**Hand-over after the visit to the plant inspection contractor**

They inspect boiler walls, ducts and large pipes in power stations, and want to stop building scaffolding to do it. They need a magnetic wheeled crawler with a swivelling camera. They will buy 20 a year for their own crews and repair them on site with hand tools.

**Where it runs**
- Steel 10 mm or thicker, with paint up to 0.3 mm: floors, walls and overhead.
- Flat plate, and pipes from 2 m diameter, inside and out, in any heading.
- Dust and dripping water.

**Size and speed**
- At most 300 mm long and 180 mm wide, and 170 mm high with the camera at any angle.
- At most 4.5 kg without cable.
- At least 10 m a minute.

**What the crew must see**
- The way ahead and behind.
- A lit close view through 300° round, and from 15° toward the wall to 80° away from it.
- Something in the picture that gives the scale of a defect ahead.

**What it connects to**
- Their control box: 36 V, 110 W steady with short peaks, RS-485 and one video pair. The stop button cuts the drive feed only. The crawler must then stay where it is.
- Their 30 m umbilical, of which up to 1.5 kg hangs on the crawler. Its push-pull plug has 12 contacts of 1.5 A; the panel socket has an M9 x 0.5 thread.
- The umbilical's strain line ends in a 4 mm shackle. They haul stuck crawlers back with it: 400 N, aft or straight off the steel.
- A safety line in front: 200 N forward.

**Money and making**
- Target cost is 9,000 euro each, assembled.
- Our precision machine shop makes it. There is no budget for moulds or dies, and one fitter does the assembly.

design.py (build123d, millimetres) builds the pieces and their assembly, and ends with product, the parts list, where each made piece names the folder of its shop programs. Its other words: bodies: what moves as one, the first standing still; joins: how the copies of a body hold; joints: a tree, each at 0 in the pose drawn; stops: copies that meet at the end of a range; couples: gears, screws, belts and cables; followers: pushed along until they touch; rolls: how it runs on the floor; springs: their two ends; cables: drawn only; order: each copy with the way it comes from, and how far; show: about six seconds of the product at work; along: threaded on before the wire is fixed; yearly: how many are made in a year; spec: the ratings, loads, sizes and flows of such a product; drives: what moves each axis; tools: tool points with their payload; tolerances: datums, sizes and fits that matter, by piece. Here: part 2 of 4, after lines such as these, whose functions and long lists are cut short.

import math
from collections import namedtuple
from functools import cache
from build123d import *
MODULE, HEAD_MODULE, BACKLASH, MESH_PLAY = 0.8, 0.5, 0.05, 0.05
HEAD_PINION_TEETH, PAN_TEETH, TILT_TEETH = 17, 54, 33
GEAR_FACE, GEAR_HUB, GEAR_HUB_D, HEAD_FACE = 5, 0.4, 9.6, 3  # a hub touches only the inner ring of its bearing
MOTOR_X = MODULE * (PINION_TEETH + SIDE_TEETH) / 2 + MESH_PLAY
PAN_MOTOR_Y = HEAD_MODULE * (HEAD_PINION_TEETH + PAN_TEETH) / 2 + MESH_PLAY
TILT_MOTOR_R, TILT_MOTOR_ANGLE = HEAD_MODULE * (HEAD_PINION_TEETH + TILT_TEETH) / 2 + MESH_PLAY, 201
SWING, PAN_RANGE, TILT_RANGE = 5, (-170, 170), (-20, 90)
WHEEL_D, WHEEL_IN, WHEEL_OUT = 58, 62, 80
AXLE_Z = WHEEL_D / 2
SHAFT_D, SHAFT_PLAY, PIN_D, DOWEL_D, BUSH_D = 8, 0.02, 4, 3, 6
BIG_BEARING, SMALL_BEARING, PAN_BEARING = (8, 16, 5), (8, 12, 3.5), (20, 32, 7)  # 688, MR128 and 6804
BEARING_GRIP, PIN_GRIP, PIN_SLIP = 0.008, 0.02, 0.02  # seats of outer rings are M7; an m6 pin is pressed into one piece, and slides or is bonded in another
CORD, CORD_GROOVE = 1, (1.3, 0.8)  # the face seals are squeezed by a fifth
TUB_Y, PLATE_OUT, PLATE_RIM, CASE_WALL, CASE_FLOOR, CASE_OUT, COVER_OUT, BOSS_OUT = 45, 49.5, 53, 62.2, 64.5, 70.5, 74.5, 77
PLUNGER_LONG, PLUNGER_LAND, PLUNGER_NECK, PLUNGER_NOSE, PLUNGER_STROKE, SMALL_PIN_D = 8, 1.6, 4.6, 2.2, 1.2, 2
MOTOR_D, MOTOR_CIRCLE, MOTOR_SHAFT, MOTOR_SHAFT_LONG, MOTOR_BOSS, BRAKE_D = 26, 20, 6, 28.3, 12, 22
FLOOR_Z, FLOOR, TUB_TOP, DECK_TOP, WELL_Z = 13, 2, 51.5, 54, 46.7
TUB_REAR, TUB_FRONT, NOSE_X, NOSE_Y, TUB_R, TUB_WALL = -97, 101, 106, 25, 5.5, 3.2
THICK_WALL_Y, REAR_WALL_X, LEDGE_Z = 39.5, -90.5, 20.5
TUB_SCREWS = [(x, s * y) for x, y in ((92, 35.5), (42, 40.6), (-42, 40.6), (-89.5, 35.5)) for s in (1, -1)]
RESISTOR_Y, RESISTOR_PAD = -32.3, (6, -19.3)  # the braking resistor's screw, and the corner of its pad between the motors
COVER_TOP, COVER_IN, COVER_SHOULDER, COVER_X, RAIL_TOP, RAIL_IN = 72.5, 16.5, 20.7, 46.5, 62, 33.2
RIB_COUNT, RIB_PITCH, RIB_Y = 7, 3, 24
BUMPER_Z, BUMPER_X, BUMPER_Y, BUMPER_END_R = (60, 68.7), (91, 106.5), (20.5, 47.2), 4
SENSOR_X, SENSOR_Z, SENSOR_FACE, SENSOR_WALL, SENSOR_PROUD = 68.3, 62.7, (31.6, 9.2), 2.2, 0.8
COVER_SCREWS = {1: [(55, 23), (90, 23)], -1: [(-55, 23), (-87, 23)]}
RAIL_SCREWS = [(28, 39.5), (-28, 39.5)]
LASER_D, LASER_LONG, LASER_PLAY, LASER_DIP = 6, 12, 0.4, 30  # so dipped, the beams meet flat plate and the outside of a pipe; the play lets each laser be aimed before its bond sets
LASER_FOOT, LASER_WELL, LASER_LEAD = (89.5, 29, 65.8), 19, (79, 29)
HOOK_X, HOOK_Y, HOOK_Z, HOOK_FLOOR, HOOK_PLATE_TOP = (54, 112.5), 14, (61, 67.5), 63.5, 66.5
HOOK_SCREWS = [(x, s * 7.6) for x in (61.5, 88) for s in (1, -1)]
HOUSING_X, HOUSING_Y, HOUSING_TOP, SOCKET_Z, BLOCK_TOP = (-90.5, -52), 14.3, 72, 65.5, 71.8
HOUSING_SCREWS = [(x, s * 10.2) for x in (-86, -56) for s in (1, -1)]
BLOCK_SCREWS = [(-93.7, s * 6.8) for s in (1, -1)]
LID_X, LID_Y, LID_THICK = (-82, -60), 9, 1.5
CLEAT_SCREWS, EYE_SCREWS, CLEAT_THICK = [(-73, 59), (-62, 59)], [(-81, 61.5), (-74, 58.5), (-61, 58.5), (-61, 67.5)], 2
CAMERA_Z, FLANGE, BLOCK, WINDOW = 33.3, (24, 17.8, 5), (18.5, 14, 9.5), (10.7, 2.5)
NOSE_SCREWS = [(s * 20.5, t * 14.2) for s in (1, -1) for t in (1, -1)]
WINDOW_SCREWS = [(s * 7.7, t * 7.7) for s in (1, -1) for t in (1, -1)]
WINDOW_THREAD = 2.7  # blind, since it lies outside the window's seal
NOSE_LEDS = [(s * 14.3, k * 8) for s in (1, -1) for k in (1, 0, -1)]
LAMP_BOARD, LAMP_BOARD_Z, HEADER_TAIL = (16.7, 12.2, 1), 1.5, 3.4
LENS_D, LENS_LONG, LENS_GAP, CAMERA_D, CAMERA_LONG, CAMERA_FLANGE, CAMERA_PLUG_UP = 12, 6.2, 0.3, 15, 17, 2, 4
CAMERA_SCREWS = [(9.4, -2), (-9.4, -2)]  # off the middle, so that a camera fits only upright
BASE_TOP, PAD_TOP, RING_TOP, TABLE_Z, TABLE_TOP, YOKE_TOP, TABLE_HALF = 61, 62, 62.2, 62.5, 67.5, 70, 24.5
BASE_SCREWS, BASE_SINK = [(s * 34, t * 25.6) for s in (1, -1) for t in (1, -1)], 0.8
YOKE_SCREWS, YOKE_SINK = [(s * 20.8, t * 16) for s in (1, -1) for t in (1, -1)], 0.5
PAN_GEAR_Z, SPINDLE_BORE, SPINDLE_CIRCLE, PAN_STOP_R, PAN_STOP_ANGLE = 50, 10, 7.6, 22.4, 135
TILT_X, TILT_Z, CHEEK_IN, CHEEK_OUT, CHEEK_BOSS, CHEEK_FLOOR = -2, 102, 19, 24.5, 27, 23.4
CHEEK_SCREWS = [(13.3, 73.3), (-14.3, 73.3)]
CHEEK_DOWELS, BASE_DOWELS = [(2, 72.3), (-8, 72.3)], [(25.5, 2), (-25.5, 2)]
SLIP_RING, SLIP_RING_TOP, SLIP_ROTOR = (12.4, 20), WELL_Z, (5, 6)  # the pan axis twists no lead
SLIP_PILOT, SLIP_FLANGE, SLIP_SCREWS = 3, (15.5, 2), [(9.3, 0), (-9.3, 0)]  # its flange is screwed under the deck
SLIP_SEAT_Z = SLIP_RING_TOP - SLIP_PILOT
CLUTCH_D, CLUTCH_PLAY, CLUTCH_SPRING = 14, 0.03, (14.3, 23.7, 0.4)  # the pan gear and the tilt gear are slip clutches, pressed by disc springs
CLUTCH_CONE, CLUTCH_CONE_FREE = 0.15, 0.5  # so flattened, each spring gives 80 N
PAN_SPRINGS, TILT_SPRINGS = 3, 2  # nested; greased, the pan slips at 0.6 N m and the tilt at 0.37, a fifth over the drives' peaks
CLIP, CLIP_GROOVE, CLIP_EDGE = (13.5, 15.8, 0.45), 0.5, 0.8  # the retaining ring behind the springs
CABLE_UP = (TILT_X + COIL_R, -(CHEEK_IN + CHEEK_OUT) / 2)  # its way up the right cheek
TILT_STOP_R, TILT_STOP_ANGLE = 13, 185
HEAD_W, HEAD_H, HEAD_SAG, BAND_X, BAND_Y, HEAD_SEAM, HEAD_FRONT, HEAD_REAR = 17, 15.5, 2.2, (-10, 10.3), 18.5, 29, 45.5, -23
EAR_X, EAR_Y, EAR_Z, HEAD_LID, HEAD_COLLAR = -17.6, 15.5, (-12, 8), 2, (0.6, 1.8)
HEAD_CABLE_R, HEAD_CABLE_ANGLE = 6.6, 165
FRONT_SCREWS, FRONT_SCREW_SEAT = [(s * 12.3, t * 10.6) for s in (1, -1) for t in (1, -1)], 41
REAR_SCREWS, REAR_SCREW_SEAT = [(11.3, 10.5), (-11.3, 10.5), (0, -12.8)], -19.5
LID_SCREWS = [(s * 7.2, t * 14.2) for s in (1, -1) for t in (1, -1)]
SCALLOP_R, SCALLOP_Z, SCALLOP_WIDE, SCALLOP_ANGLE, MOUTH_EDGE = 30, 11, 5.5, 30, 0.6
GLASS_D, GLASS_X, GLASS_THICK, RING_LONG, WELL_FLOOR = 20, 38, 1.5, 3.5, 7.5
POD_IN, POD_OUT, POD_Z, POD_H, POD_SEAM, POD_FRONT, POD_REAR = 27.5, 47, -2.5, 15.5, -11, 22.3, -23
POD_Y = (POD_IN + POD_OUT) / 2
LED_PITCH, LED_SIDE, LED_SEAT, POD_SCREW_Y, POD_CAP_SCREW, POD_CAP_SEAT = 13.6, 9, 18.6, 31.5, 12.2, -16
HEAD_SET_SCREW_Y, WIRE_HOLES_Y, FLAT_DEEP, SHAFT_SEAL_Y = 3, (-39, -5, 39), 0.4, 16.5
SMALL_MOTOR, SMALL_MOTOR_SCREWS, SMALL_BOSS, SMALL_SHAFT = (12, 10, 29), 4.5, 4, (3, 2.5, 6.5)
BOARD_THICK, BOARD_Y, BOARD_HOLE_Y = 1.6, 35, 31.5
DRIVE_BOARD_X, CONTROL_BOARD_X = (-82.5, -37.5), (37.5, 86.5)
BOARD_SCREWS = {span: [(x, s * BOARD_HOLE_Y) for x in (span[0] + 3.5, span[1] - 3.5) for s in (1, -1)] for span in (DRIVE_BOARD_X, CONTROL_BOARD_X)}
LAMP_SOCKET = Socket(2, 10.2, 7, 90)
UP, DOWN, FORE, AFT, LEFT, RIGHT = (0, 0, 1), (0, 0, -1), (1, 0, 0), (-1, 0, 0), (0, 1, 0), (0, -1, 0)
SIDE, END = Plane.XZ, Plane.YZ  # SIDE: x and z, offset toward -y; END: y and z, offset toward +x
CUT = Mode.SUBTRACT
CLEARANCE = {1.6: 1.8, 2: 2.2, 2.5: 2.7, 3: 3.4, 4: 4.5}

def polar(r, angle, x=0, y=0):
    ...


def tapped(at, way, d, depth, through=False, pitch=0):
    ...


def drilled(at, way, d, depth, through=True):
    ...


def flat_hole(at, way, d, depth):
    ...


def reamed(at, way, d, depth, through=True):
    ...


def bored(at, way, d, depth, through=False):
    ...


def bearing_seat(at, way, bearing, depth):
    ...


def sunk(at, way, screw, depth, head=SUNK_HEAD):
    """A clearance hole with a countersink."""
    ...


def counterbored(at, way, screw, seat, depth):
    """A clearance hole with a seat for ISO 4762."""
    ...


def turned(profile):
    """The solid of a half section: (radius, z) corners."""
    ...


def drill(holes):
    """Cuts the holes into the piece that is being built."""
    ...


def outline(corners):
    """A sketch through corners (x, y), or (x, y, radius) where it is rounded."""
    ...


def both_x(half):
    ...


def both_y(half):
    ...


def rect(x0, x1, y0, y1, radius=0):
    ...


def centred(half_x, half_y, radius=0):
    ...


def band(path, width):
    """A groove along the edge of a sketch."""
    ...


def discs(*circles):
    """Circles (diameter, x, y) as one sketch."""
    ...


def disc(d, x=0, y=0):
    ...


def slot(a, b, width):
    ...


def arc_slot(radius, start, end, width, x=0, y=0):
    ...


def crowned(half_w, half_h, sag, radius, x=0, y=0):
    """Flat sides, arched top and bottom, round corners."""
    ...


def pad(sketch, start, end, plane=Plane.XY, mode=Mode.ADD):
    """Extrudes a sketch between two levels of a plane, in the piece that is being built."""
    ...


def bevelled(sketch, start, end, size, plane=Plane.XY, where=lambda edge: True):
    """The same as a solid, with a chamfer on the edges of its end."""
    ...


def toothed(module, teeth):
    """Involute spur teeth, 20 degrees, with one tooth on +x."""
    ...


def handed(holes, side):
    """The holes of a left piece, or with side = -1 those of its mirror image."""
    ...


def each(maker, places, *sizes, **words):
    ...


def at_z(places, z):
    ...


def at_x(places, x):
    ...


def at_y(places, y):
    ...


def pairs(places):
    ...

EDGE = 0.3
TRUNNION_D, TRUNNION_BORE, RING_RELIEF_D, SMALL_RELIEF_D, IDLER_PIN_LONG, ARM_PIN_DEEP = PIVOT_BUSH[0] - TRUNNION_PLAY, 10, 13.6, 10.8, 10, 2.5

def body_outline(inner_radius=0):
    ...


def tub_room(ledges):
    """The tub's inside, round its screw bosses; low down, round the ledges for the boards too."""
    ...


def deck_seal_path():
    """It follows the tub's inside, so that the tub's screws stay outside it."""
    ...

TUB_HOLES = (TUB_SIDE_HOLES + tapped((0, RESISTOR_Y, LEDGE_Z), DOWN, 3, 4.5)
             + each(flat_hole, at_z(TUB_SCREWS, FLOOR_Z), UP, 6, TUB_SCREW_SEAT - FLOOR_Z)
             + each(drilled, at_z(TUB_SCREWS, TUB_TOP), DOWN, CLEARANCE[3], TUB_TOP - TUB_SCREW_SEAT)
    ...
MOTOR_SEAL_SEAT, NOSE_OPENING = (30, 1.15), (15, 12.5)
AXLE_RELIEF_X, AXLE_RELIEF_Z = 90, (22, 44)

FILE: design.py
def make_tub():
    with BuildPart() as tub:
        pad(body_outline(), FLOOR_Z, TUB_TOP)
        pad(tub_room(False), LEDGE_Z, TUB_TOP, mode=CUT)
        pad(tub_room(True), FLOOR_Z + FLOOR, LEDGE_Z, mode=CUT)
        x, y = RESISTOR_PAD
        pad(outline(both_x([(x, y, 2), (x, -THICK_WALL_Y, 5.2), (2 * x, -THICK_WALL_Y), (2 * x, -THICK_WALL_Y - 1)])), FLOOR_Z + FLOOR, LEDGE_Z)  # the tub is the resistor's heat sink
        pad(band(deck_seal_path(), CORD_GROOVE[0]), TUB_TOP - CORD_GROOVE[1], TUB_TOP, mode=CUT)
        pad(Pos(0, CAMERA_Z) * centred(*NOSE_OPENING, 3.2), TUB_FRONT - TUB_WALL, NOSE_X, END, CUT)  # for the nose camera
        for s in (1, -1):
            pad(rect(s * THICK_WALL_Y, s * WHEEL_IN, *AXLE_RELIEF_Z, 3.2), AXLE_RELIEF_X, NOSE_X, END, CUT)  # clears the axle's boss
            for x in (MOTOR_X, -MOTOR_X):  # each motor reaches from flank to flank, and the side plates close the holes
                pad(disc(MOTOR_D + 0.4, x, AXLE_Z), s * (THICK_WALL_Y - 1.5), s * TUB_Y, SIDE, CUT)
                pad(disc(MOTOR_SEAL_SEAT[0], x, AXLE_Z), s * (TUB_Y - MOTOR_SEAL_SEAT[1]), s * TUB_Y, SIDE, CUT)
        drill(TUB_HOLES)
    return tub.part


PAN_WELL_FLOOR, SENSOR_LEAD_Y, UMBILICAL_HOLE_X = WELL_Z + 3, 31.5, -69
SENSOR_LEADS = pairs([(SENSOR_X, SENSOR_LEAD_Y), (-SENSOR_X, SENSOR_LEAD_Y)])
PAN_WELL = [(9, 27, 8), (9, 14, 3.2), (16.5, 8, 10), (16.5, -16.5, 16)]
PAN_GEAR_ROOM, PINION_ROOM, UMBILICAL_HOLE, SENSOR_LEAD_HOLE = 29, 14, 12, 10
SPRING_ROOM_D, CLUTCH_FLOOR, STUB_FLOOR, SLIP_PAD = CLUTCH_SPRING[1] + 0.7, WELL_Z + 1, WELL_Z + 0.3, (12.5, 8.1, 5)
PAN_MOTOR_SCREWS = [(s * SMALL_MOTOR_SCREWS, PAN_MOTOR_Y) for s in (1, -1)]
UNDER_SCREWS = pairs(COVER_SCREWS[1] + COVER_SCREWS[-1] + RAIL_SCREWS)
DECK_HOLES = (each(drilled, at_z(TUB_SCREWS + pairs([LASER_LEAD]), TUB_TOP), UP, CLEARANCE[3], DECK_TOP - TUB_TOP)
              + each(sunk, at_z(UNDER_SCREWS, TUB_TOP), UP, 2.5, DECK_TOP - TUB_TOP)
              + each(tapped, at_z(BASE_SCREWS, DECK_TOP), DOWN, 4, DECK_TOP - WELL_Z, True)
              + each(tapped, at_z(HOOK_SCREWS + HOUSING_SCREWS, DECK_TOP), DOWN, 3, DECK_TOP - WELL_Z, True)
              + each(tapped, at_z(BLOCK_SCREWS, DECK_TOP), DOWN, 2, DECK_TOP - TUB_TOP, True)
              + each(tapped, at_z(SLIP_SCREWS, CLUTCH_FLOOR), DOWN, 2, CLUTCH_FLOOR - SLIP_SEAT_Z, True)
              + each(counterbored, at_z(PAN_MOTOR_SCREWS, PAN_WELL_FLOOR), DOWN, 1.6, 1.6, PAN_WELL_FLOOR - WELL_Z)
              + each(reamed, at_z(BASE_DOWELS, DECK_TOP), DOWN, DOWEL_D - PIN_GRIP, DECK_TOP - TUB_TOP)
              + bored((0, 0, SLIP_SEAT_Z), UP, SLIP_RING[0] + 0.1, STUB_FLOOR - SLIP_SEAT_Z, True)
              + reamed((0, PAN_MOTOR_Y, PAN_WELL_FLOOR), DOWN, SMALL_BOSS + PIN_SLIP, PAN_WELL_FLOOR - WELL_Z))


def make_deck():
    with BuildPart() as deck:
        pad(body_outline(2.1), TUB_TOP, DECK_TOP)
        pad(outline(both_x(PAN_WELL)), WELL_Z, TUB_TOP)  # well for the pan gears
        pad(centred(*SLIP_PAD), SLIP_SEAT_Z, WELL_Z)  # seat of the slip ring
        pad(discs(*[(8, x, y) for x, y in BASE_SCREWS], *[(6.5, x, y) for x, y in HOOK_SCREWS + HOUSING_SCREWS]), WELL_Z, TUB_TOP)
        pad(discs((PAN_GEAR_ROOM, 0, 0), (PINION_ROOM, 0, PAN_MOTOR_Y)), PAN_WELL_FLOOR, DECK_TOP, mode=CUT)
        for d, floor in ((SPRING_ROOM_D, CLUTCH_FLOOR), (CLUTCH_D + 0.6, STUB_FLOOR)):
            pad(disc(d), floor, PAN_WELL_FLOOR, mode=CUT)  # room for the pan clutch
        pad(discs((UMBILICAL_HOLE, UMBILICAL_HOLE_X, 0), *[(SENSOR_LEAD_HOLE, x, y) for x, y in SENSOR_LEADS]), WELL_Z, DECK_TOP, mode=CUT)  # cable ways
        drill(DECK_HOLES)
    return deck.part


# ================================================================ corner covers; end is 1 in front, side is 1 on the left
COVER_ROOF, SENSOR_ROOM = COVER_TOP - 2, [(17.5, TUB_Y - SENSOR_WALL, 2.1), (17.5, 27.5, 2.1), (9.5, 27.5, 2), (9.5, 21.5, 2.1)]
STRIP_Y, STRIP_Z, STRIP_PROUD, STRIP_TAB, COVER_EDGE = (22, 33), (63, 69.7), 2, (5, 24.7, 28.2), 1
BROWS = {1: [(94.8, COVER_TOP, 1.5), (98.2, BUMPER_Z[1], 3.2), (TUB_FRONT, BUMPER_Z[1])], -1: [(-94.2, COVER_TOP, 1.5), (TUB_REAR, STRIP_Z[1])]}
RIB_X, GROOVE_WIDE, GROOVE_DEEP = {1: (56.5, 83.5), -1: (-56.5, -79.5)}, 1.7, 0.6
TOP_DIMPLE, SIDE_DIMPLE, DIMPLE_DEEP = (7.5, 89.8, 31), (9, -89.4, 65.5), 0.4
LASER_WAY = (math.cos(math.radians(LASER_DIP)), 0, -math.sin(math.radians(LASER_DIP)))
LASER_BACK = tuple(-v for v in LASER_WAY)
LASER_HOLES = (flat_hole(tuple(Vector(LASER_FOOT) + Vector(LASER_WAY) * LASER_WELL), LASER_BACK, LASER_D + LASER_PLAY, LASER_WELL)
               + drilled(LASER_FOOT, LASER_BACK, 2.2, 6))  # the lead's way into the sensor's room


def cover_holes(end, side):
    corner = [(x, y) for x, y in TUB_SCREWS if y > 0 and end * x > 80]
    return handed(each(tapped, at_z(COVER_SCREWS[end], DECK_TOP), UP, 2.5, 6.2) + each(tapped, at_z(corner, DECK_TOP), UP, 3, 5.3) + (LASER_HOLES if end > 0 else []), side)


def corner_cover(end, side):
    tip = TUB_FRONT if end > 0 else TUB_REAR
    slope = (COVER_SHOULDER - COVER_IN) / math.tan(math.radians(30))
    with BuildPart() as cover:
        flank = outline([(end * COVER_X, DECK_TOP), (end * COVER_X, RAIL_TOP), (end * (COVER_X + 3), COVER_TOP, 1.5), *BROWS[end], (tip, DECK_TOP)])
        add(bevelled(flank, -COVER_IN, -TUB_Y, COVER_EDGE, SIDE, lambda e: (e @ 0.5).Z > DECK_TOP + 1))
        pad(outline([(0, 0), (tip, 0), (tip, TUB_Y, TUB_R), (0, TUB_Y)]), DECK_TOP, COVER_TOP, mode=Mode.INTERSECT)
        if end > 0:
            (x0, x1), (y0, y1) = BUMPER_X, BUMPER_Y
            pad(outline([(x0, y1), (x1, y1, 9), (x1, COVER_IN), (x0, COVER_IN)]), *BUMPER_Z)
            chamfer(cover.edges().filter_by(lambda e: abs((e @ 0).Z - BUMPER_Z[1]) + abs((e @ 1).Z - BUMPER_Z[1]) < 1e-4 and (e @ 0.5).Y > COVER_IN + 0.1
                                            and ((e @ 0.5).X > tip - 0.1 or (e @ 0.5).Y > y1 - 0.1)), COVER_EDGE)
            pad(outline([(x0, y1 - COVER_EDGE), (x0 + COVER_EDGE, y1), (x0, y1)]), *BUMPER_Z, mode=CUT)
            pad(rect(COVER_IN, TUB_Y - TUB_R, *BUMPER_Z) - rect(y0, y1, *BUMPER_Z, BUMPER_END_R), tip, x1, END, CUT)  # rounds the bumper's inner end
            pad(disc(*TOP_DIMPLE), COVER_TOP - DIMPLE_DEEP, COVER_TOP, mode=CUT)
        else:
            (y0, y1), out = STRIP_Y, STRIP_PROUD
            reach, t0, t1 = STRIP_TAB
            tab = [(tip - t0 + y0, t0, 1.6), (tip - reach, t0, 0.5), (tip - reach, t1, 0.5), (tip - out, t1, 1.6)] if side < 0 else [(tip - out, y0 + out)]
            pad(outline([(tip + 1, y0), (tip, y0), *tab, (tip - out, y1 - out), (tip, y1), (tip + 1, y1)]), *STRIP_Z)  # rubbing strip, with a tab on the right
            pad(disc(*SIDE_DIMPLE), -TUB_Y, DIMPLE_DEEP - TUB_Y, SIDE, CUT)
        pad(outline([(COVER_IN, COVER_TOP - slope), (COVER_SHOULDER, COVER_TOP), (COVER_IN, COVER_TOP)]), -HOOK_X[1], HOOK_X[1], END, CUT)
        for k in range(RIB_COUNT):
            pad(slot(*[(x, RIB_Y + k * RIB_PITCH) for x in RIB_X[end]], GROOVE_WIDE), COVER_TOP - GROOVE_DEEP, COVER_TOP, mode=CUT)
        pad(Pos(end * SENSOR_X, 0) * outline(both_x(SENSOR_ROOM)), DECK_TOP, COVER_ROOF, mode=CUT)
        pad(Pos(end * SENSOR_X, SENSOR_Z) * centred(SENSOR_FACE[0] / 2 + 0.1, SENSOR_FACE[1] / 2 + 0.1, 1.1), -TUB_Y, 2 * SENSOR_WALL - TUB_Y, SIDE, CUT)
        if side < 0:
            mirror(about=Plane.XZ, mode=Mode.REPLACE)
        drill(cover_holes(end, side))
    return cover.part


def make_front_cover_left():
    return corner_cover(1, 1)


def make_front_cover_right():
    return corner_cover(1, -1)


def make_rear_cover_left():
    return corner_cover(-1, 1)


def make_rear_cover_right():
    return corner_cover(-1, -1)


RAIL_POCKET_X = (-23, 23)
RAIL_HOLES = (each(tapped, at_z(RAIL_SCREWS, DECK_TOP), UP, 2.5, 4.2)
              + each(tapped, at_z([(x, y) for x, y in TUB_SCREWS if y > 0 and abs(x) < 80], DECK_TOP), UP, 3, 5.3))


def make_side_rail():
    """The same rail, turned round, fits the other side."""
    half, saddle = COVER_X - 0.2, RAIL_TOP - 0.6
    with BuildPart() as rail:
        pad(outline(both_x([(half, RAIL_IN), (half, TUB_Y - 1), (half - 1, TUB_Y)])), DECK_TOP, RAIL_TOP)
        pad(rect(-TABLE_HALF, TABLE_HALF, 0, TUB_Y + 1), saddle, RAIL_TOP, mode=CUT)
        pad(rect(*RAIL_POCKET_X, RAIL_IN + 2, TUB_Y - 2, 2.1), DECK_TOP, saddle - 2, mode=CUT)
        drill(RAIL_HOLES)
    return rail.part


# ================================================================ hook for the safety line
NOSE_COVER_HOLES = each(drilled, at_z(HOOK_SCREWS, HOOK_Z[0]), DOWN, CLEARANCE[3], HOOK_Z[0] - DECK_TOP)
HOOK_HOLES = each(drilled, at_z(HOOK_SCREWS, HOOK_FLOOR), DOWN, CLEARANCE[3], HOOK_FLOOR - HOOK_Z[0])
HOOK_PLATE_HOLES = each(sunk, at_z(HOOK_SCREWS, HOOK_PLATE_TOP), DOWN, 3, HOOK_PLATE_TOP - HOOK_FLOOR)
HOOK_RIM, HOOK_EYE, NOSE_COVER_TOP = 2.4, (92.5, 99.5), 57
NOSE_COVER_POCKETS = [(49, 57), (66, 83.5)]


def make_nose_cover():
    y, front = COVER_IN - 0.2, TUB_FRONT + 0.2
    with BuildPart() as cover:
        add(bevelled(rect(0, NOSE_X, -NOSE_Y, NOSE_Y, 2), DECK_TOP, NOSE_COVER_TOP, 0.8))
        pad(rect(front, NOSE_X, -NOSE_Y, NOSE_Y) + rect(COVER_X, front, -y, y), DECK_TOP, NOSE_COVER_TOP, mode=Mode.INTERSECT)
        pad(discs(*[(3.4, front - 0.9, s * (y + 0.9)) for s in (1, -1)]), DECK_TOP, NOSE_COVER_TOP, mode=CUT)  # corner reliefs
        pad(rect(COVER_X, HOOK_EYE[0], -y, y), NOSE_COVER_TOP, HOOK_Z[0])
        for span in NOSE_COVER_POCKETS:
            pad(rect(*span, 2.5 - y, y - 2.5, 3.2), DECK_TOP, HOOK_Z[0] - 1.5, mode=CUT)
        drill(NOSE_COVER_HOLES)
    return cover.part


def make_hook():
    (x0, x1), (z0, z1), y = HOOK_X, HOOK_Z, HOOK_Y - HOOK_RIM
    with BuildPart() as hook:
        add(bevelled(rect(x0, x1, -HOOK_Y, HOOK_Y, 3), z0, z1, 0.8))
        pad(rect(x0 + 3.3, x1 - 3.5, -y, y, 1.6), z1 - 1, z1, mode=CUT)
        pad(rect(x0 + 3.3, HOOK_EYE[1], -y, y, 1.6), HOOK_FLOOR, z1, mode=CUT)
        pad(rect(*HOOK_EYE, -y, y, 1.6), z0, z1, mode=CUT)
        drill(HOOK_HOLES)
    return hook.part


def make_hook_plate():
    y = HOOK_Y - HOOK_RIM - 0.15
    with BuildPart() as plate:
        pad(rect(HOOK_X[0] + 3.5, HOOK_EYE[0], -y, y, 2), HOOK_FLOOR, HOOK_PLATE_TOP)
        drill(HOOK_PLATE_HOLES)
    return plate.part


# ================================================================ umbilical connection
SOCKET_THREAD, SOCKET_PITCH, SOCKET_TAIL = 9, 0.5, 17.5
HOUSING_HOLES = (each(sunk, at_z(HOUSING_SCREWS, HOUSING_TOP), DOWN, 3, HOUSING_TOP - DECK_TOP)
                 + each(tapped, at_y(CLEAT_SCREWS, -HOUSING_Y), LEFT, 2, 4.5) + each(tapped, at_y(EYE_SCREWS, HOUSING_Y), RIGHT, 2.5, 4.7)
                 + drilled((HOUSING_X[0], 0, SOCKET_Z), FORE, 8, 11))
BLOCK_HOLES = (each(sunk, at_z(BLOCK_SCREWS, BLOCK_TOP), DOWN, 2, BLOCK_TOP - DECK_TOP)
               + tapped((TUB_REAR, 0, SOCKET_Z), FORE, SOCKET_THREAD, HOUSING_X[0] - TUB_REAR, True, SOCKET_PITCH))
CLEAT_HOLES = each(sunk, at_z(CLEAT_SCREWS, CLEAT_THICK), DOWN, 2, CLEAT_THICK)
BLOCK_Y, EYE_SLOT, EYE_OUT, EYE_FOOT = 9.8, ((-86.5, 70.7), (-78, 70.7), 4.4), HOUSING_Y + CLEAT_THICK, DECK_TOP + 0.2
SHACKLE_AT, SHACKLE_HOLE, LUG_THICK, LUG_R = (-103.5, 56.5), 5, 6, 6  # a lug behind the deck takes the pin of a 4 mm shackle, which swings from straight aft to straight up
LUG = [(HOUSING_X[0] - 0.2, EYE_FOOT), (HOUSING_X[0] - 0.2, 66), (-96, 66, 3), (SHACKLE_AT[0] - LUG_R, 60.5, 5), (SHACKLE_AT[0] - LUG_R, SHACKLE_AT[1] - LUG_R, 5),
       (SHACKLE_AT[0] + 3, SHACKLE_AT[1] - LUG_R, 4), (TUB_REAR - 0.8, EYE_FOOT, 2.1)]
EYE_HOLES = (each(sunk, at_y(EYE_SCREWS, EYE_OUT), RIGHT, 2.5, CLEAT_THICK)
             + [h._replace(mouth=SHACKLE_HOLE + 1) for y, way in ((EYE_OUT, RIGHT), (EYE_OUT - LUG_THICK, LEFT)) for h in each(drilled, at_y([SHACKLE_AT], y), way, SHACKLE_HOLE, LUG_THICK / 2)])
CLEAT = [(-78, 55.5), (-55, 55.5), (-55, 71.5, 1), (-62, 71.5, 1), (-63.5, 68, 0.6), (-65.5, 74.3, 1.5), (-78, 73.5, 1)]
EYE = [(-94, EYE_FOOT), (-56.5, EYE_FOOT), (-56.5, 74.5, 2), (-94, 75.5, 1.5)]


def make_connector_housing():
    with BuildPart() as housing:
        pad(rect(*HOUSING_X, -HOUSING_Y, HOUSING_Y, 2.5), DECK_TOP, HOUSING_TOP)
        pad(rect(*LID_X, -LID_Y, LID_Y, 1.6), HOUSING_TOP - LID_THICK, HOUSING_TOP, mode=CUT)
        pad(rect(LID_X[0] + 1.2, LID_X[1] - 1.2, 1.4 - LID_Y, LID_Y - 1.4, 3.2), DECK_TOP, HOUSING_TOP, mode=CUT)
        drill(HOUSING_HOLES)
    return housing.part


def make_housing_lid():
    with BuildPart() as lid:
        pad(rect(LID_X[0] + 0.2, LID_X[1] - 0.2, 0.2 - LID_Y, LID_Y - 0.2, 1.6), 0, LID_THICK)
    return lid.part


def make_connector_block():
    with BuildPart() as block:
        pad(rect(TUB_REAR, HOUSING_X[0], -BLOCK_Y, BLOCK_Y, 1.5), DECK_TOP, BLOCK_TOP)
        drill(BLOCK_HOLES)
    return block.part


def make_cable_cleat():
    with BuildPart() as cleat:
        pad(outline(CLEAT), 0, CLEAT_THICK)
        drill(CLEAT_HOLES)
    return cleat.part


def make_tether_eye():
    with BuildPart() as eye:
        pad(outline(EYE) - slot(*EYE_SLOT), -HOUSING_Y, -EYE_OUT, SIDE)
        pad(outline(LUG), LUG_THICK - EYE_OUT, -EYE_OUT, SIDE)
        drill(EYE_HOLES)
    return eye.part


# ================================================================ nose camera
NOSE_POCKET, LENS_SEAT, NOSE_SEAL, WINDOW_SEAL = 4.5, BLOCK[2] - 1.6, (18.5, 14, 3.5), 14
HEADER_RELIEF = LAMP_BOARD_Z + HEADER_TAIL + 0.6
NOSE_BLOCK_HOLES = (each(counterbored, at_z(NOSE_SCREWS, FLANGE[2]), DOWN, 2.5, 2, FLANGE[2])
                    + each(flat_hole, at_z(NOSE_LEDS, BLOCK[2]), DOWN, 6.5, BLOCK[2] - LENS_SEAT)
                    + each(drilled, at_z(NOSE_LEDS, LENS_SEAT), DOWN, 4.5, LENS_SEAT - NOSE_POCKET)
                    + each(tapped, at_z(WINDOW_SCREWS, BLOCK[2]), DOWN, 2, WINDOW_THREAD)
                    + bored((0, 0, BLOCK[2]), DOWN, LENS_D, BLOCK[2] - NOSE_POCKET, True)
                    + each(tapped, at_z(CAMERA_SCREWS, LAMP_BOARD_Z + LAMP_BOARD[2]), UP, 2, 3.7))
WINDOW_HOLES = each(counterbored, at_z(WINDOW_SCREWS, WINDOW[1]), DOWN, 2, WINDOW[1] - 1, WINDOW[1])


def make_nose_block():
    x, y = LAMP_BOARD[0] + 0.3, LAMP_BOARD[1] + 0.3
    with BuildPart() as block:
        add(bevelled(centred(*FLANGE[:2], 3.5), 0, FLANGE[2], 0.8))
        add(bevelled(centred(*BLOCK[:2], 3.5), FLANGE[2], BLOCK[2], 0.8))
        pad(centred(x, y, 2.1), 0, NOSE_POCKET, mode=CUT)
        pad(band(centred(*NOSE_SEAL), CORD_GROOVE[0]), 0, CORD_GROOVE[1], mode=CUT)
        pad(discs(*[(4.2, *at) for at in CAMERA_SCREWS]), LAMP_BOARD_Z + LAMP_BOARD[2], NOSE_POCKET)  # posts for the lamp board
        pad(slot(*[(LAMP_SOCKET[1], LAMP_SOCKET[2] + s) for s in (1, -1)], 2.4), NOSE_POCKET, HEADER_RELIEF, mode=CUT)  # clears the header's pins
        drill(NOSE_BLOCK_HOLES)
    return block.part


def make_camera_window():
    with BuildPart() as window:
        add(bevelled(centred(WINDOW[0], WINDOW[0], 2.5), 0, WINDOW[1], 0.4))
        pad(band(disc(WINDOW_SEAL + CORD), CORD_GROOVE[0]), 0, CORD_GROOVE[1], mode=CUT)
        drill(WINDOW_HOLES)
    return window.part


# ================================================================ boards
def main_board(span):
    with BuildPart() as board:
        pad(rect(*span, -BOARD_Y, BOARD_Y, 2), 0, BOARD_THICK)
        pad(discs(*[(CLEARANCE[2.5], x, y) for x, y in BOARD_SCREWS[span]]), 0, BOARD_THICK, mode=CUT)
    return board.part


def make_drive_board():
    return main_board(DRIVE_BOARD_X)


def make_control_board():
    return main_board(CONTROL_BOARD_X)


LAMP_BOARD_HOLE = LENS_D + 0.8


def make_lamp_board():
    with BuildPart() as board:
        pad(centred(*LAMP_BOARD[:2], 2), 0, LAMP_BOARD[2])
        pad(discs((LAMP_BOARD_HOLE, 0, 0), *[(CLEARANCE[2], x, y) for x, y in CAMERA_SCREWS]), 0, LAMP_BOARD[2], mode=CUT)
    return board.part


# ================================================================ pan unit
PAD_X, PAD_Y = 38.5, 12.5
PAN_SEAL, BASE_SEAL, STOP_GROOVE = (34.4, 38.4, 1.7), (29.5, 31.3, 3), 2.3  # a sprung face seal above and an O-ring below make the gear well part of the hull
PAN_SEAL_FLOOR = TABLE_Z - PAN_SEAL[2] + 0.2  # so pressed, the seal drags with 0.08 N m
BASE_POCKETS, BASE_POCKET_TOP = [(-27.5, 27.5, 20, 29.3), (19, 27.5, 6, 18), (19, 27.5, -18, -6), (31.5, 36.5, -18, 18)], DECK_TOP + 3.6
PAN_BASE_HOLES = (bearing_seat((0, 0, DECK_TOP), UP, PAN_BEARING, PAN_BEARING[2] + 0.05)
                  + each(reamed, at_z(BASE_DOWELS, DECK_TOP), UP, DOWEL_D + PIN_SLIP, 3.9, False)
                  + each(flat_hole, at_z(BASE_SCREWS, PAD_TOP), DOWN, 11, BASE_SINK)
                  + each(sunk, at_z(BASE_SCREWS, PAD_TOP - BASE_SINK), DOWN, 4, PAD_TOP - BASE_SINK - DECK_TOP))

def make_pan_base():
    x, y = COVER_X - 0.2, RAIL_IN - 0.2
    with BuildPart() as base:
        pad(outline(both_y(both_x([(PAD_X, PAD_Y, 2.1), (x, PAD_Y, 2), (x, y, 2)]))), DECK_TOP, PAD_TOP)
        pad(rect(-TABLE_HALF, TABLE_HALF, -y, y) + rect(-x, x, -PAD_Y, PAD_Y), BASE_TOP, PAD_TOP, mode=CUT)
        pad(disc(PAN_SEAL[1] + 2.4), BASE_TOP, RING_TOP)
        pad(disc(PAN_SEAL[1] + 0.4) - disc(PAN_SEAL[0]), PAN_SEAL_FLOOR, RING_TOP, mode=CUT)
        pad(band(centred(*BASE_SEAL), CORD_GROOVE[0]), DECK_TOP, DECK_TOP + CORD_GROOVE[1], mode=CUT)
        pad(disc(PAN_GEAR_ROOM), DECK_TOP, RING_TOP, mode=CUT)
        pad(arc_slot(PAN_STOP_R, PAN_STOP_ANGLE + PAN_RANGE[0], PAN_STOP_ANGLE + PAN_RANGE[1], STOP_GROOVE), BASE_TOP - 2.2, BASE_TOP, mode=CUT)  # pan stop
        for pocket in BASE_POCKETS:
            for turn in (0, 180):
                pad(Rot(0, 0, turn) * rect(*pocket, 2.2), DECK_TOP, BASE_POCKET_TOP, mode=CUT)
        drill(PAN_BASE_HOLES)
    return base.part


SPINDLE_TOP, SPINDLE_SCREWS = TABLE_Z - 0.1, [polar(SPINDLE_CIRCLE, 105 + 120 * k) for k in range(3)]
BUSH_TOP, BUSH_LONG, BUSH_LEDGE = 54.8, 7, 0.5  # a rubber sleeve under this ledge drives the slip ring's rotor
CLUTCH_R, SPINDLE_FLANGE_R, SPINDLE_FLANGE_Z = (CLUTCH_D - CLUTCH_PLAY) / 2, 11.5, DECK_TOP - 1.6
PAN_CLIP_Z = PAN_GEAR_Z - PAN_SPRINGS * CLUTCH_SPRING[2] - CLUTCH_CONE - CLIP[2]
SPINDLE_FOOT, SPINDLE_GROOVE = PAN_CLIP_Z - CLIP_EDGE, (CLIP[0], PAN_CLIP_Z, CLIP_GROOVE)
SPINDLE = [(SPINDLE_BORE / 2 - BUSH_LEDGE, BUSH_TOP), (SPINDLE_BORE / 2, BUSH_TOP), (SPINDLE_BORE / 2, SPINDLE_FOOT + 0.4), (SPINDLE_BORE / 2 + 0.4, SPINDLE_FOOT),
           (CLUTCH_R - EDGE, SPINDLE_FOOT), (CLUTCH_R, SPINDLE_FOOT + EDGE), (CLUTCH_R, SPINDLE_FLANGE_Z), (SPINDLE_FLANGE_R, SPINDLE_FLANGE_Z), (SPINDLE_FLANGE_R, DECK_TOP),
           (PAN_BEARING[0] / 2, DECK_TOP), (PAN_BEARING[0] / 2, BASE_TOP - 0.2), (PAN_BEARING[0] / 2 - 0.02, BASE_TOP), (PAN_BEARING[0] / 2 - 0.02, SPINDLE_TOP - 0.3), (PAN_BEARING[0] / 2 - 0.32, SPINDLE_TOP),
           (SPINDLE_BORE / 2 - BUSH_LEDGE, SPINDLE_TOP)]
SPINDLE_HOLES = each(tapped, at_z(SPINDLE_SCREWS, SPINDLE_TOP), DOWN, 2.5, 5.7)
PAN_TIP, PAN_WEB = HEAD_MODULE * (PAN_TEETH + 2) / 2, SPINDLE_FLANGE_Z - PAN_GEAR_Z
PAN_GEAR = [(CLUTCH_D / 2, 0), (PAN_TIP, 0), (PAN_TIP, HEAD_FACE), (SPINDLE_FLANGE_R + 0.3, HEAD_FACE), (SPINDLE_FLANGE_R + 0.3, PAN_WEB), (CLUTCH_D / 2 + EDGE, PAN_WEB),
            (CLUTCH_D / 2, PAN_WEB - EDGE)]  # the springs press it against the spindle's flange


def groove(floor_d, start, wide):
    """Cuts a groove round the shaft that is being built."""
    pad(disc(floor_d + 2) - disc(floor_d), start, start + wide, mode=CUT)


def make_pan_spindle():
    with BuildPart() as spindle:
        add(turned(SPINDLE))
        groove(*SPINDLE_GROOVE)
        drill(SPINDLE_HOLES)
    return spindle.part


def make_pan_gear():
    with BuildPart() as gear:
        add(turned(PAN_GEAR))
        pad(disc(4 * PAN_TIP) - toothed(HEAD_MODULE, PAN_TEETH), 0, HEAD_FACE, mode=CUT)
    return gear.part


PAN_STOP, CABLE_FLOOR = polar(PAN_STOP_R, PAN_STOP_ANGLE), TABLE_Z + 0.8
TABLE_POCKETS = [(12.5, 22, -11.5, 11.5), (-22, -12.5, -11.5, 11.5), (-12.5, 17.5, 13, 22), (-17.5, -0.5, -22, -13)]
TURNTABLE_HOLES = (bored((0, 0, BASE_TOP), UP, PAN_BEARING[0], TABLE_Z - BASE_TOP)
                   + each(sunk, at_z(SPINDLE_SCREWS, TABLE_TOP), DOWN, 2.5, TABLE_TOP - TABLE_Z)
                   + each(tapped, at_z(YOKE_SCREWS, TABLE_TOP), DOWN, 2, TABLE_TOP - TABLE_Z, True)
                   + reamed((*PAN_STOP, TABLE_Z), UP, SMALL_PIN_D + PIN_SLIP, TABLE_TOP - TABLE_Z))


def along_cable(share):
    return CABLE_UP[0] * share, CABLE_UP[1] * share


def make_turntable():
    with BuildPart() as table:
        pad(centred(TABLE_HALF, TABLE_HALF, 4), TABLE_Z, TABLE_TOP)
        pad(disc(23), BASE_TOP, TABLE_Z)  # clamps the bearing's inner ring
        pad(disc(8) + slot((0, 0), along_cable(0.21), 4.4), BASE_TOP, TABLE_TOP, mode=CUT)
        for pocket in TABLE_POCKETS:
            pad(rect(*pocket, 2.2), TABLE_Z + 1.5, TABLE_TOP, mode=CUT)
        pad(slot((0, 0), along_cable(0.95), 4.4), CABLE_FLOOR, TABLE_TOP, mode=CUT)  # cable way
        drill(TURNTABLE_HOLES)
    return table.part


YOKE_FRONT = 17.5
YOKE_RAIL_Y, YOKE_RAIL_TOP, HEAD_LEAD_D, CABLE_WAY = 14.5, 74.3, 2.6, 3.5
YOKE_BARS = [(10.5, YOKE_FRONT, 76.2), (14.5, YOKE_FRONT, 79.8), (-YOKE_FRONT, -11.3, 75.6)]  # from, to, top
YOKE_PLATE_HOLES = (each(flat_hole, at_z(YOKE_SCREWS, YOKE_TOP), DOWN, 5.8, YOKE_SINK)
                    + each(sunk, at_z(YOKE_SCREWS, YOKE_TOP - YOKE_SINK), DOWN, 2, YOKE_TOP - YOKE_SINK - TABLE_TOP)
                    + [h for s in (1, -1) for h in each(reamed, at_y(CHEEK_DOWELS, s * CHEEK_IN), (0, -s, 0), SMALL_PIN_D + PIN_SLIP, CHEEK_IN - YOKE_RAIL_Y)]
                    + [h for s in (1, -1) for h in each(tapped, at_y(CHEEK_SCREWS, s * CHEEK_IN), (0, -s, 0), 2.5, 5.3)])


def make_yoke_plate():
    with BuildPart() as plate:
        pad(centred(TABLE_HALF, TABLE_HALF, 4), TABLE_TOP, YOKE_TOP)
        for x0, x1, top in YOKE_BARS:
            pad(rect(x0, x1, -CHEEK_IN, CHEEK_IN), YOKE_TOP, top)
        span = YOKE_BARS[2][1], YOKE_BARS[0][0]
        pad(rect(*span, -CHEEK_IN, CHEEK_IN) - rect(*span, -YOKE_RAIL_Y, YOKE_RAIL_Y, 3.1), YOKE_TOP, YOKE_RAIL_TOP)  # rails for the cheeks' dowels
        pad(slot(along_cable(0.89), along_cable(0.99), CABLE_WAY), TABLE_TOP, YOKE_TOP + 0.3, mode=CUT)  # cable way under the right cheek
        drill(YOKE_PLATE_HOLES)
    return plate.part


TILT_GEAR_Y, CHAMBER_FLOOR, TILT_BEARING_Y, POTTING_Z, POTTING_LONG = BAND_Y + 0.5, 22.6, CHEEK_BOSS - SMALL_BEARING[2], 92.5, BAND_Y - EAR_Y
TILT_COLLAR_D, CLUTCH_WASHER, TILT_SPRING_Y, CLUTCH_BOSS_D = 18, 0.5, 24.8, 26  # the springs draw the tilt gear against a washer on a collar of the left cheek
TILT_COLLAR_Y, TILT_CLIP_Y = TILT_GEAR_Y + HEAD_FACE + CLUTCH_WASHER, TILT_SPRING_Y + TILT_SPRINGS * CLUTCH_SPRING[2] + CLUTCH_CONE
TILT_ROOM_D, PINION_ROOM_D = TILT_COLLAR_D + 0.4, HEAD_MODULE * (HEAD_PINION_TEETH + 2) + 0.5
GUARD_ROOF, GUARD_OUT, GUARD_WALL, GUARD_LUG, GUARD_ANGLES = 22.3, 23.1, 1.1, 5.6, (160, 260)  # the cover over the tilt gears
FELT_GRIP, FELT_PRESSED = 0.5, 0.9  # felt rings, each tight in its seat, keep dust from the gears and the clock spring
TILT_SEAL, DRAIN = (TILT_COLLAR_D - FELT_GRIP, 20.6, 1), (17, 270)
TILT_SEAL_SEATS = GUARD_OUT + FELT_PRESSED, BAND_Y + FELT_PRESSED
CHEEK, CHEEK_BOSS_D, CHEEK_EDGE = [(YOKE_FRONT, YOKE_TOP), (YOKE_FRONT, 82, 10), (12.7, 117, 8), (-4, 117, 30), (-23, 112.5, 6), (-23, YOKE_TOP)], 19, 1.1


def guard_outline(play=0, swing=(0, 0)):
    """The rim of the tilt gears' cover, or with play and swing the room that it sweeps."""
    wall = 2 * (GUARD_WALL + play)
    with BuildSketch() as rim:
        add(disc(TILT_ROOM_D + wall))
        add(arc_slot(TILT_MOTOR_R, GUARD_ANGLES[0] + swing[0], GUARD_ANGLES[1] + swing[1], GUARD_LUG + 2 * play))
        add(arc_slot(TILT_MOTOR_R, *[TILT_MOTOR_ANGLE + turn for turn in swing], PINION_ROOM_D + wall) if play else disc(PINION_ROOM_D + wall, *polar(TILT_MOTOR_R, TILT_MOTOR_ANGLE)))
        offset(amount=1.6)
        offset(amount=-1.6)
    return rim.sketch


def cheek_holes(side):
    holes = each(sunk, at_y(CHEEK_SCREWS, side * CHEEK_OUT), (0, -side, 0), 2.5, CHEEK_OUT - CHEEK_IN)
    holes += each(reamed, at_y(CHEEK_DOWELS, side * CHEEK_IN), (0, side, 0), SMALL_PIN_D + PIN_SLIP, 3, False)
    if side > 0:  # the tilt gear's seat, and a hole that drains the pocket
        return (holes + bored((TILT_X, TILT_COLLAR_Y, TILT_Z), LEFT, CLUTCH_D, TILT_SPRING_Y - TILT_COLLAR_Y, True)
                + each(drilled, at_y([polar(*DRAIN, TILT_X, TILT_Z)], CHEEK_OUT), RIGHT, 3, CHEEK_OUT - CHEEK_FLOOR))
    return holes + bearing_seat((TILT_X, -CHEEK_BOSS, TILT_Z), LEFT, SMALL_BEARING, SMALL_BEARING[2]) + drilled((*CABLE_UP, YOKE_TOP), UP, CABLE_WAY, TILT_Z - YOKE_TOP - 1, False)


def cheek(side):
    middle, collar = (CHEEK_IN + CHEEK_OUT) / 2, disc(TILT_COLLAR_D, TILT_X, TILT_Z)
    with BuildPart() as plate:
        for face in (CHEEK_IN, CHEEK_OUT):
            add(bevelled(outline(CHEEK), -side * middle, -side * face, CHEEK_EDGE, SIDE, lambda e: (e @ 0.5).Z > YOKE_TOP + 1))
        pad(disc(CLUTCH_BOSS_D if side > 0 else CHEEK_BOSS_D, TILT_X, TILT_Z), -side * CHEEK_OUT, -side * CHEEK_BOSS, SIDE)
        if side > 0:  # the pocket in which the gear cover swings, the seat of its felt, and the clutch's collar and spring room
            pad(Pos(TILT_X, TILT_Z) * guard_outline(CHEEK_FLOOR - GUARD_OUT, (TILT_RANGE[0] - 2, TILT_RANGE[1] + 2)), -CHEEK_IN, -CHEEK_FLOOR, SIDE, CUT)
            pad(disc(TILT_SEAL[1] + 0.6, TILT_X, TILT_Z), -CHEEK_FLOOR, -TILT_SEAL_SEATS[0], SIDE, CUT)
            pad(collar, -TILT_COLLAR_Y, -TILT_SEAL_SEATS[0], SIDE)
            pad(disc(SPRING_ROOM_D, TILT_X, TILT_Z), -TILT_SPRING_Y, -CHEEK_BOSS, SIDE, CUT)
        else:  # the clock spring's chamber, the seat of its felt, and the tilt stop
            pad(collar, CHEEK_IN, CHAMBER_FLOOR, SIDE, CUT)
            pad(disc(TILT_SEAL[1] - FELT_GRIP, TILT_X, TILT_Z), CHEEK_IN, TILT_SEAL_SEATS[1], SIDE, CUT)
            pad(disc(SMALL_RELIEF_D, TILT_X, TILT_Z), CHEEK_IN, CHEEK_BOSS, SIDE, CUT)
            pad(arc_slot(TILT_STOP_R, TILT_STOP_ANGLE + TILT_RANGE[0], TILT_STOP_ANGLE + TILT_RANGE[1], STOP_GROOVE, TILT_X, TILT_Z), CHEEK_IN, CHEEK_IN + 3, SIDE, CUT)
        drill(cheek_holes(side))
    return plate.part


def make_cheek_left():
    return cheek(1)


def make_cheek_right():
    return cheek(-1)


TILT_TIP, TILT_GEAR_TOP, TILT_SEAT_R = HEAD_MODULE * (TILT_TEETH + 2) / 2, CHEEK_BOSS - TILT_GEAR_Y, (SMALL_BEARING[1] - BEARING_GRIP) / 2
TILT_GEAR = [(5.4, 0), (TILT_TIP, 0), (TILT_TIP, HEAD_FACE), (CLUTCH_R, HEAD_FACE), (CLUTCH_R, TILT_GEAR_TOP - EDGE), (CLUTCH_R - EDGE, TILT_GEAR_TOP), (TILT_SEAT_R, TILT_GEAR_TOP),
             (TILT_SEAT_R, TILT_GEAR_TOP - SMALL_BEARING[2]), (5.4, TILT_GEAR_TOP - SMALL_BEARING[2])]
TILT_GEAR_GROOVE = CLIP[0], TILT_CLIP_Y + CLIP[2] - CLIP_GROOVE - TILT_GEAR_Y, CLIP_GROOVE


def make_tilt_gear():
    with BuildPart() as gear:
        add(turned(TILT_GEAR))
        pad(disc(4 * TILT_TIP) - toothed(HEAD_MODULE, TILT_TEETH), 0, HEAD_FACE, mode=CUT)
        groove(*TILT_GEAR_GROOVE)
    return gear.part


def flatted(d, over_flat):
    return disc(d) - rect(over_flat - d / 2, d, -d, d)


def make_head_pinion():
    with BuildPart() as pinion:
        pad(toothed(HEAD_MODULE, HEAD_PINION_TEETH), 0, HEAD_FACE)
        pad(flatted(*SMALL_SHAFT[:2]), 0, HEAD_FACE, mode=CUT)
    return pinion.part


# ================================================================ camera head
TILT_MOTOR_AT, TILT_STOP, HEAD_CABLE = polar(TILT_MOTOR_R, TILT_MOTOR_ANGLE), polar(TILT_STOP_R, TILT_STOP_ANGLE), polar(HEAD_CABLE_R, HEAD_CABLE_ANGLE)
TILT_MOTOR_SCREWS = [(TILT_MOTOR_AT[0], TILT_MOTOR_AT[1] + s * SMALL_MOTOR_SCREWS) for s in (1, -1)]
CAMERA_ROOM_D, CAMERA_ROOM_X, MOTOR_ROOM_X, WIRING_WELL = 24.2, 5.5, -5.3, (-8, 8.3, -8.5, 8.5)
MOTOR_ROOM = [(8, 12.5, 1.6), (8, 7.5, 1.5), (EAR_Y, 7.5, 1.6), (EAR_Y, -12.2, 1.6), (4.5, -12.2, 1.6), (2.5, -10.8, 1.5)]  # between the screws of the rear cap
GUARD_SCREWS = [polar(TILT_MOTOR_R, angle) for angle in GUARD_ANGLES]
CAMERA_HOUSING_HOLES = (reamed((0, BAND_Y, 0), RIGHT, SHAFT_D, 2 * BAND_Y)
                        + each(tapped, at_y(GUARD_SCREWS[:1], BAND_Y), RIGHT, 2, BAND_Y - EAR_Y, True) + each(tapped, at_y(GUARD_SCREWS[1:], BAND_Y), RIGHT, 2, 4.2)
                        + each(tapped, at_x(FRONT_SCREWS, HEAD_SEAM), AFT, 2.5, 4.8)
                        + each(tapped, at_x(REAR_SCREWS, BAND_X[0]), FORE, 2, 5.3)
                        + each(tapped, at_z(LID_SCREWS, HEAD_H), DOWN, 2, 4.6)
                        + tapped((0, HEAD_SET_SCREW_Y, WELL_FLOOR), DOWN, 3, WELL_FLOOR - SHAFT_D / 2 + 0.4, True)
                        + drilled((0, WIRE_HOLES_Y[1], WELL_FLOOR), DOWN, 4, WELL_FLOOR - SHAFT_D / 2 + 0.6)
                        + each(counterbored, at_y(TILT_MOTOR_SCREWS, BAND_Y), RIGHT, 1.6, 1.6, BAND_Y - EAR_Y)
                        + each(drilled, at_y([HEAD_CABLE], -BAND_Y), LEFT, CABLE_WAY, BAND_Y - EAR_Y + 0.8, False)
                        + each(reamed, at_y([TILT_STOP], -BAND_Y), LEFT, SMALL_PIN_D + PIN_SLIP, BAND_Y - EAR_Y))


def head_section(proud=0):
    return crowned(HEAD_W + proud, HEAD_H + proud, HEAD_SAG, 3 + proud)


def make_camera_housing():
    with BuildPart() as housing:
        for proud, end in ((0, HEAD_SEAM), (HEAD_COLLAR[0], BAND_X[1] + HEAD_COLLAR[1])):
            pad(head_section(proud) & rect(-BAND_Y, BAND_Y, 2 - HEAD_H, 2 * HEAD_H), BAND_X[1], end, END)  # flat below, to clear the yoke
        pad(centred(BAND_Y, HEAD_H, 1), *BAND_X, END)
        for s in (1, -1):
            pad(rect(s * EAR_Y, s * BAND_Y, *EAR_Z), EAR_X, BAND_X[0], END)
        pad(disc(CAMERA_ROOM_D), CAMERA_ROOM_X, HEAD_SEAM, END, CUT)
        pad(outline(both_x(MOTOR_ROOM)), BAND_X[0], MOTOR_ROOM_X, END, CUT)
        pad(rect(*WIRING_WELL, 2.1), WELL_FLOOR, HEAD_H, mode=CUT)
        pad(slot(TILT_MOTOR_AT, (EAR_X - 3, TILT_MOTOR_AT[1]), SMALL_BOSS + 0.05), -EAR_Y, -BAND_Y, SIDE, CUT)  # the motor slides in from behind
        drill(CAMERA_HOUSING_HOLES)
        chamfer(housing.edges().group_by(Axis.Y)[0].filter_by(GeomType.CIRCLE).filter_by(lambda e: abs(e.radius - SHAFT_D / 2) < 1e-4), 0.4)  # leads the right O-ring in from its own side
    return housing.part


TILT_COVER_HOLES = each(sunk, at_y(GUARD_SCREWS, GUARD_OUT), RIGHT, 2, GUARD_OUT - BAND_Y)


def make_tilt_gear_cover():
    """It shuts the tilt gears in, and its tongue closes the motor's slot."""
    x, z = TILT_MOTOR_AT
    rim = guard_outline() & rect(EAR_X, HEAD_SEAM, -HEAD_H, HEAD_H)
    with BuildPart() as cover:
        pad(rim, -BAND_Y, -GUARD_OUT, SIDE)
        pad(rim & rect(EAR_X, x, z - SMALL_BOSS / 2 + 0.03, z + SMALL_BOSS / 2 - 0.03), -EAR_Y - 0.1, -BAND_Y, SIDE)
        pad(discs((TILT_ROOM_D, 0, 0), (PINION_ROOM_D, x, z)), -EAR_Y, -GUARD_ROOF, SIDE, CUT)
        pad(disc(TILT_ROOM_D), -GUARD_ROOF, -GUARD_OUT, SIDE, CUT)
        drill(TILT_COVER_HOLES)
    return cover.part


CAMERA_LID_HOLES = each(sunk, at_z(LID_SCREWS, HEAD_LID), DOWN, 2, HEAD_LID)


def make_camera_lid():
    with BuildPart() as lid:
        add(bevelled(rect(*BAND_X, -BAND_Y, BAND_Y, 1), 0, HEAD_LID, 0.5))
        pad(rect(-BAND_Y, BAND_Y, -HEAD_H, HEAD_LID, HEAD_LID), *BAND_X, END, Mode.INTERSECT)  # rounds both shoulders
        drill(CAMERA_LID_HOLES)
    return lid.part


CAMERA_SEAT_X, SCALLOP_DEEP = GLASS_X - LENS_GAP - LENS_LONG, SCALLOP_WIDE * math.tan(math.radians(SCALLOP_ANGLE))
FRONT_CAP_HOLES = (each(counterbored, at_x(FRONT_SCREWS, HEAD_FRONT), AFT, 2.5, HEAD_FRONT - FRONT_SCREW_SEAT, HEAD_FRONT - HEAD_SEAM)
                   + each(tapped, at_x(CAMERA_SCREWS, CAMERA_SEAT_X), FORE, 2, 3.7)
                   + bored((CAMERA_SEAT_X, 0, 0), FORE, LENS_D, GLASS_X - CAMERA_SEAT_X, True))


def make_front_cap():
    with BuildPart() as cap:
        pad(head_section(), HEAD_SEAM, HEAD_FRONT, END)
        scallop = turned([(0, 0), (SCALLOP_R, 0), (SCALLOP_R - SCALLOP_WIDE, -SCALLOP_DEEP), (0, -SCALLOP_DEEP)])
        add([END.offset(HEAD_FRONT) * Pos(0, s * (SCALLOP_Z + SCALLOP_R)) * scallop for s in (1, -1)], mode=CUT)
        pad(disc(CAMERA_ROOM_D), HEAD_SEAM, CAMERA_SEAT_X, END, CUT)
        pad(disc(GLASS_D), GLASS_X, HEAD_FRONT, END, CUT)
        chamfer(cap.edges().group_by(Axis.X)[-1].filter_by(GeomType.CIRCLE).filter_by(lambda e: abs(e.radius - GLASS_D / 2) < 1e-4), MOUTH_EDGE)
        drill(FRONT_CAP_HOLES)
    return cap.part


REAR_CAP_POCKET = (-13.5, 13.5, -8.5, 6)
REAR_CAP_HOLES = each(counterbored, at_x(REAR_SCREWS, HEAD_REAR), FORE, 2, REAR_SCREW_SEAT - HEAD_REAR, BAND_X[0] - HEAD_REAR)


def make_rear_cap():
    with BuildPart() as cap:
        add(bevelled(head_section(), BAND_X[0], HEAD_REAR, 0.8, END))
        pad(outline(both_x(MOTOR_ROOM)), EAR_X - 0.1, BAND_X[0], END, CUT)
        pad(rect(*REAR_CAP_POCKET, 2.1), HEAD_REAR + 2, BAND_X[0], END, CUT)
        pad(rect(-BAND_Y, BAND_Y, EAR_Z[0] - 0.1, EAR_Z[1] + 0.1) - rect(1.6 - EAR_Y, EAR_Y - 1.6, -HEAD_H, HEAD_H), EAR_X - 0.1, BAND_X[0], END, CUT)  # for the housing's ears
        drill(REAR_CAP_HOLES)
    return cap.part


LENS_RING = [(GLASS_D / 2 - 1.2, 0), (GLASS_D / 2 - 0.03, 0), (GLASS_D / 2 - 0.03, RING_LONG), (GLASS_D / 2 - 0.8, RING_LONG), (GLASS_D / 2 - 1.2, RING_LONG - 0.4)]


def make_lens_ring():
    return turned(LENS_RING)


TILT_R, TILT_BORE, TILT_END = (SHAFT_D - SHAFT_PLAY) / 2, 4, POD_OUT + 0.1  # the end screws seat on the shaft and leave the bearings free
TILT_SHAFT = both_y([(TILT_BORE / 2, TILT_END), (TILT_R - 0.3, TILT_END), (TILT_R, TILT_END - 0.3)])
TILT_SHAFT_THREADS = [h for s in (1, -1) for h in tapped((0, 0, s * TILT_END), (0, 0, -s), 5, 6.2)]
TILT_SHAFT_HOLES = each(drilled, [(0, -SHAFT_D / 2, y) for y in WIRE_HOLES_Y], LEFT, 3, SHAFT_D / 2 - 1.2)
TILT_FLAT_LONG, TILT_SHAFT_GROOVES = 4.4, [(SHAFT_D - 2 * CORD_GROOVE[1], s * SHAFT_SEAL_Y - CORD_GROOVE[0] / 2, CORD_GROOVE[0]) for s in (1, -1)]  # O-rings shut the camera housing


def make_tilt_shaft():
    """It lies along z; -y is up in the head and -x is aft."""
    with BuildPart() as shaft:
        add(turned(TILT_SHAFT))
        for seat in TILT_SHAFT_GROOVES:
            groove(*seat)
        pad(centred(SHAFT_D, SHAFT_D) - rect(-SHAFT_D, SHAFT_D, FLAT_DEEP - SHAFT_D / 2, SHAFT_D), HEAD_SET_SCREW_Y - TILT_FLAT_LONG / 2, HEAD_SET_SCREW_Y + TILT_FLAT_LONG / 2, mode=CUT)
        for s in (1, -1):
            pad(rect(-SHAFT_D, FLAT_DEEP - SHAFT_D / 2, -SHAFT_D, SHAFT_D), s * POD_SCREW_Y - TILT_FLAT_LONG / 2, s * POD_SCREW_Y + TILT_FLAT_LONG / 2, mode=CUT)
        drill(TILT_SHAFT_THREADS + TILT_SHAFT_HOLES)
    return shaft.part


LED_Z = [POD_Z + s * LED_PITCH / 2 for s in (1, -1)]
POD_ROOM_END, POD_ROOM_HALF, POD_CAP_POCKET = 15, 9.7, (7.5, 8.5)
LED_WIRE_R = 5.1  # the wires come up in two corners of each pocket, past the base, to the pads on its front
LED_WIRES = [(POD_Y + LED_WIRE_R, z) for z in LED_Z] + [(POD_Y, z - s * LED_WIRE_R) for z, s in zip(LED_Z, (1, -1))]
POD_CAP_Z = [POD_Z + s * POD_CAP_SCREW for s in (1, -1)]


def pod_section(y):
    return crowned((POD_OUT - POD_IN) / 2, POD_H, 1.3, 3.5, y, POD_Z)


def pod_holes(side):
    return handed(reamed((0, POD_IN + CORD_GROOVE[0], 0), LEFT, SHAFT_D, POD_OUT - POD_IN - 2 * CORD_GROOVE[0])
                  + tapped((POD_SEAM, POD_SCREW_Y, 0), FORE, 3, -POD_SEAM - SHAFT_D / 2 + 0.4, True)
                  + each(tapped, [(POD_SEAM, POD_Y, z) for z in POD_CAP_Z], FORE, 2, 5.7)
                  + each(drilled, at_x(LED_WIRES, LED_SEAT), AFT, 1.5, LED_SEAT - POD_ROOM_END), side)


def diamond(side, radius, x=0, y=0):
    return outline([(*polar(side / math.sqrt(2), 90 * k, x, y), radius) for k in range(4)])
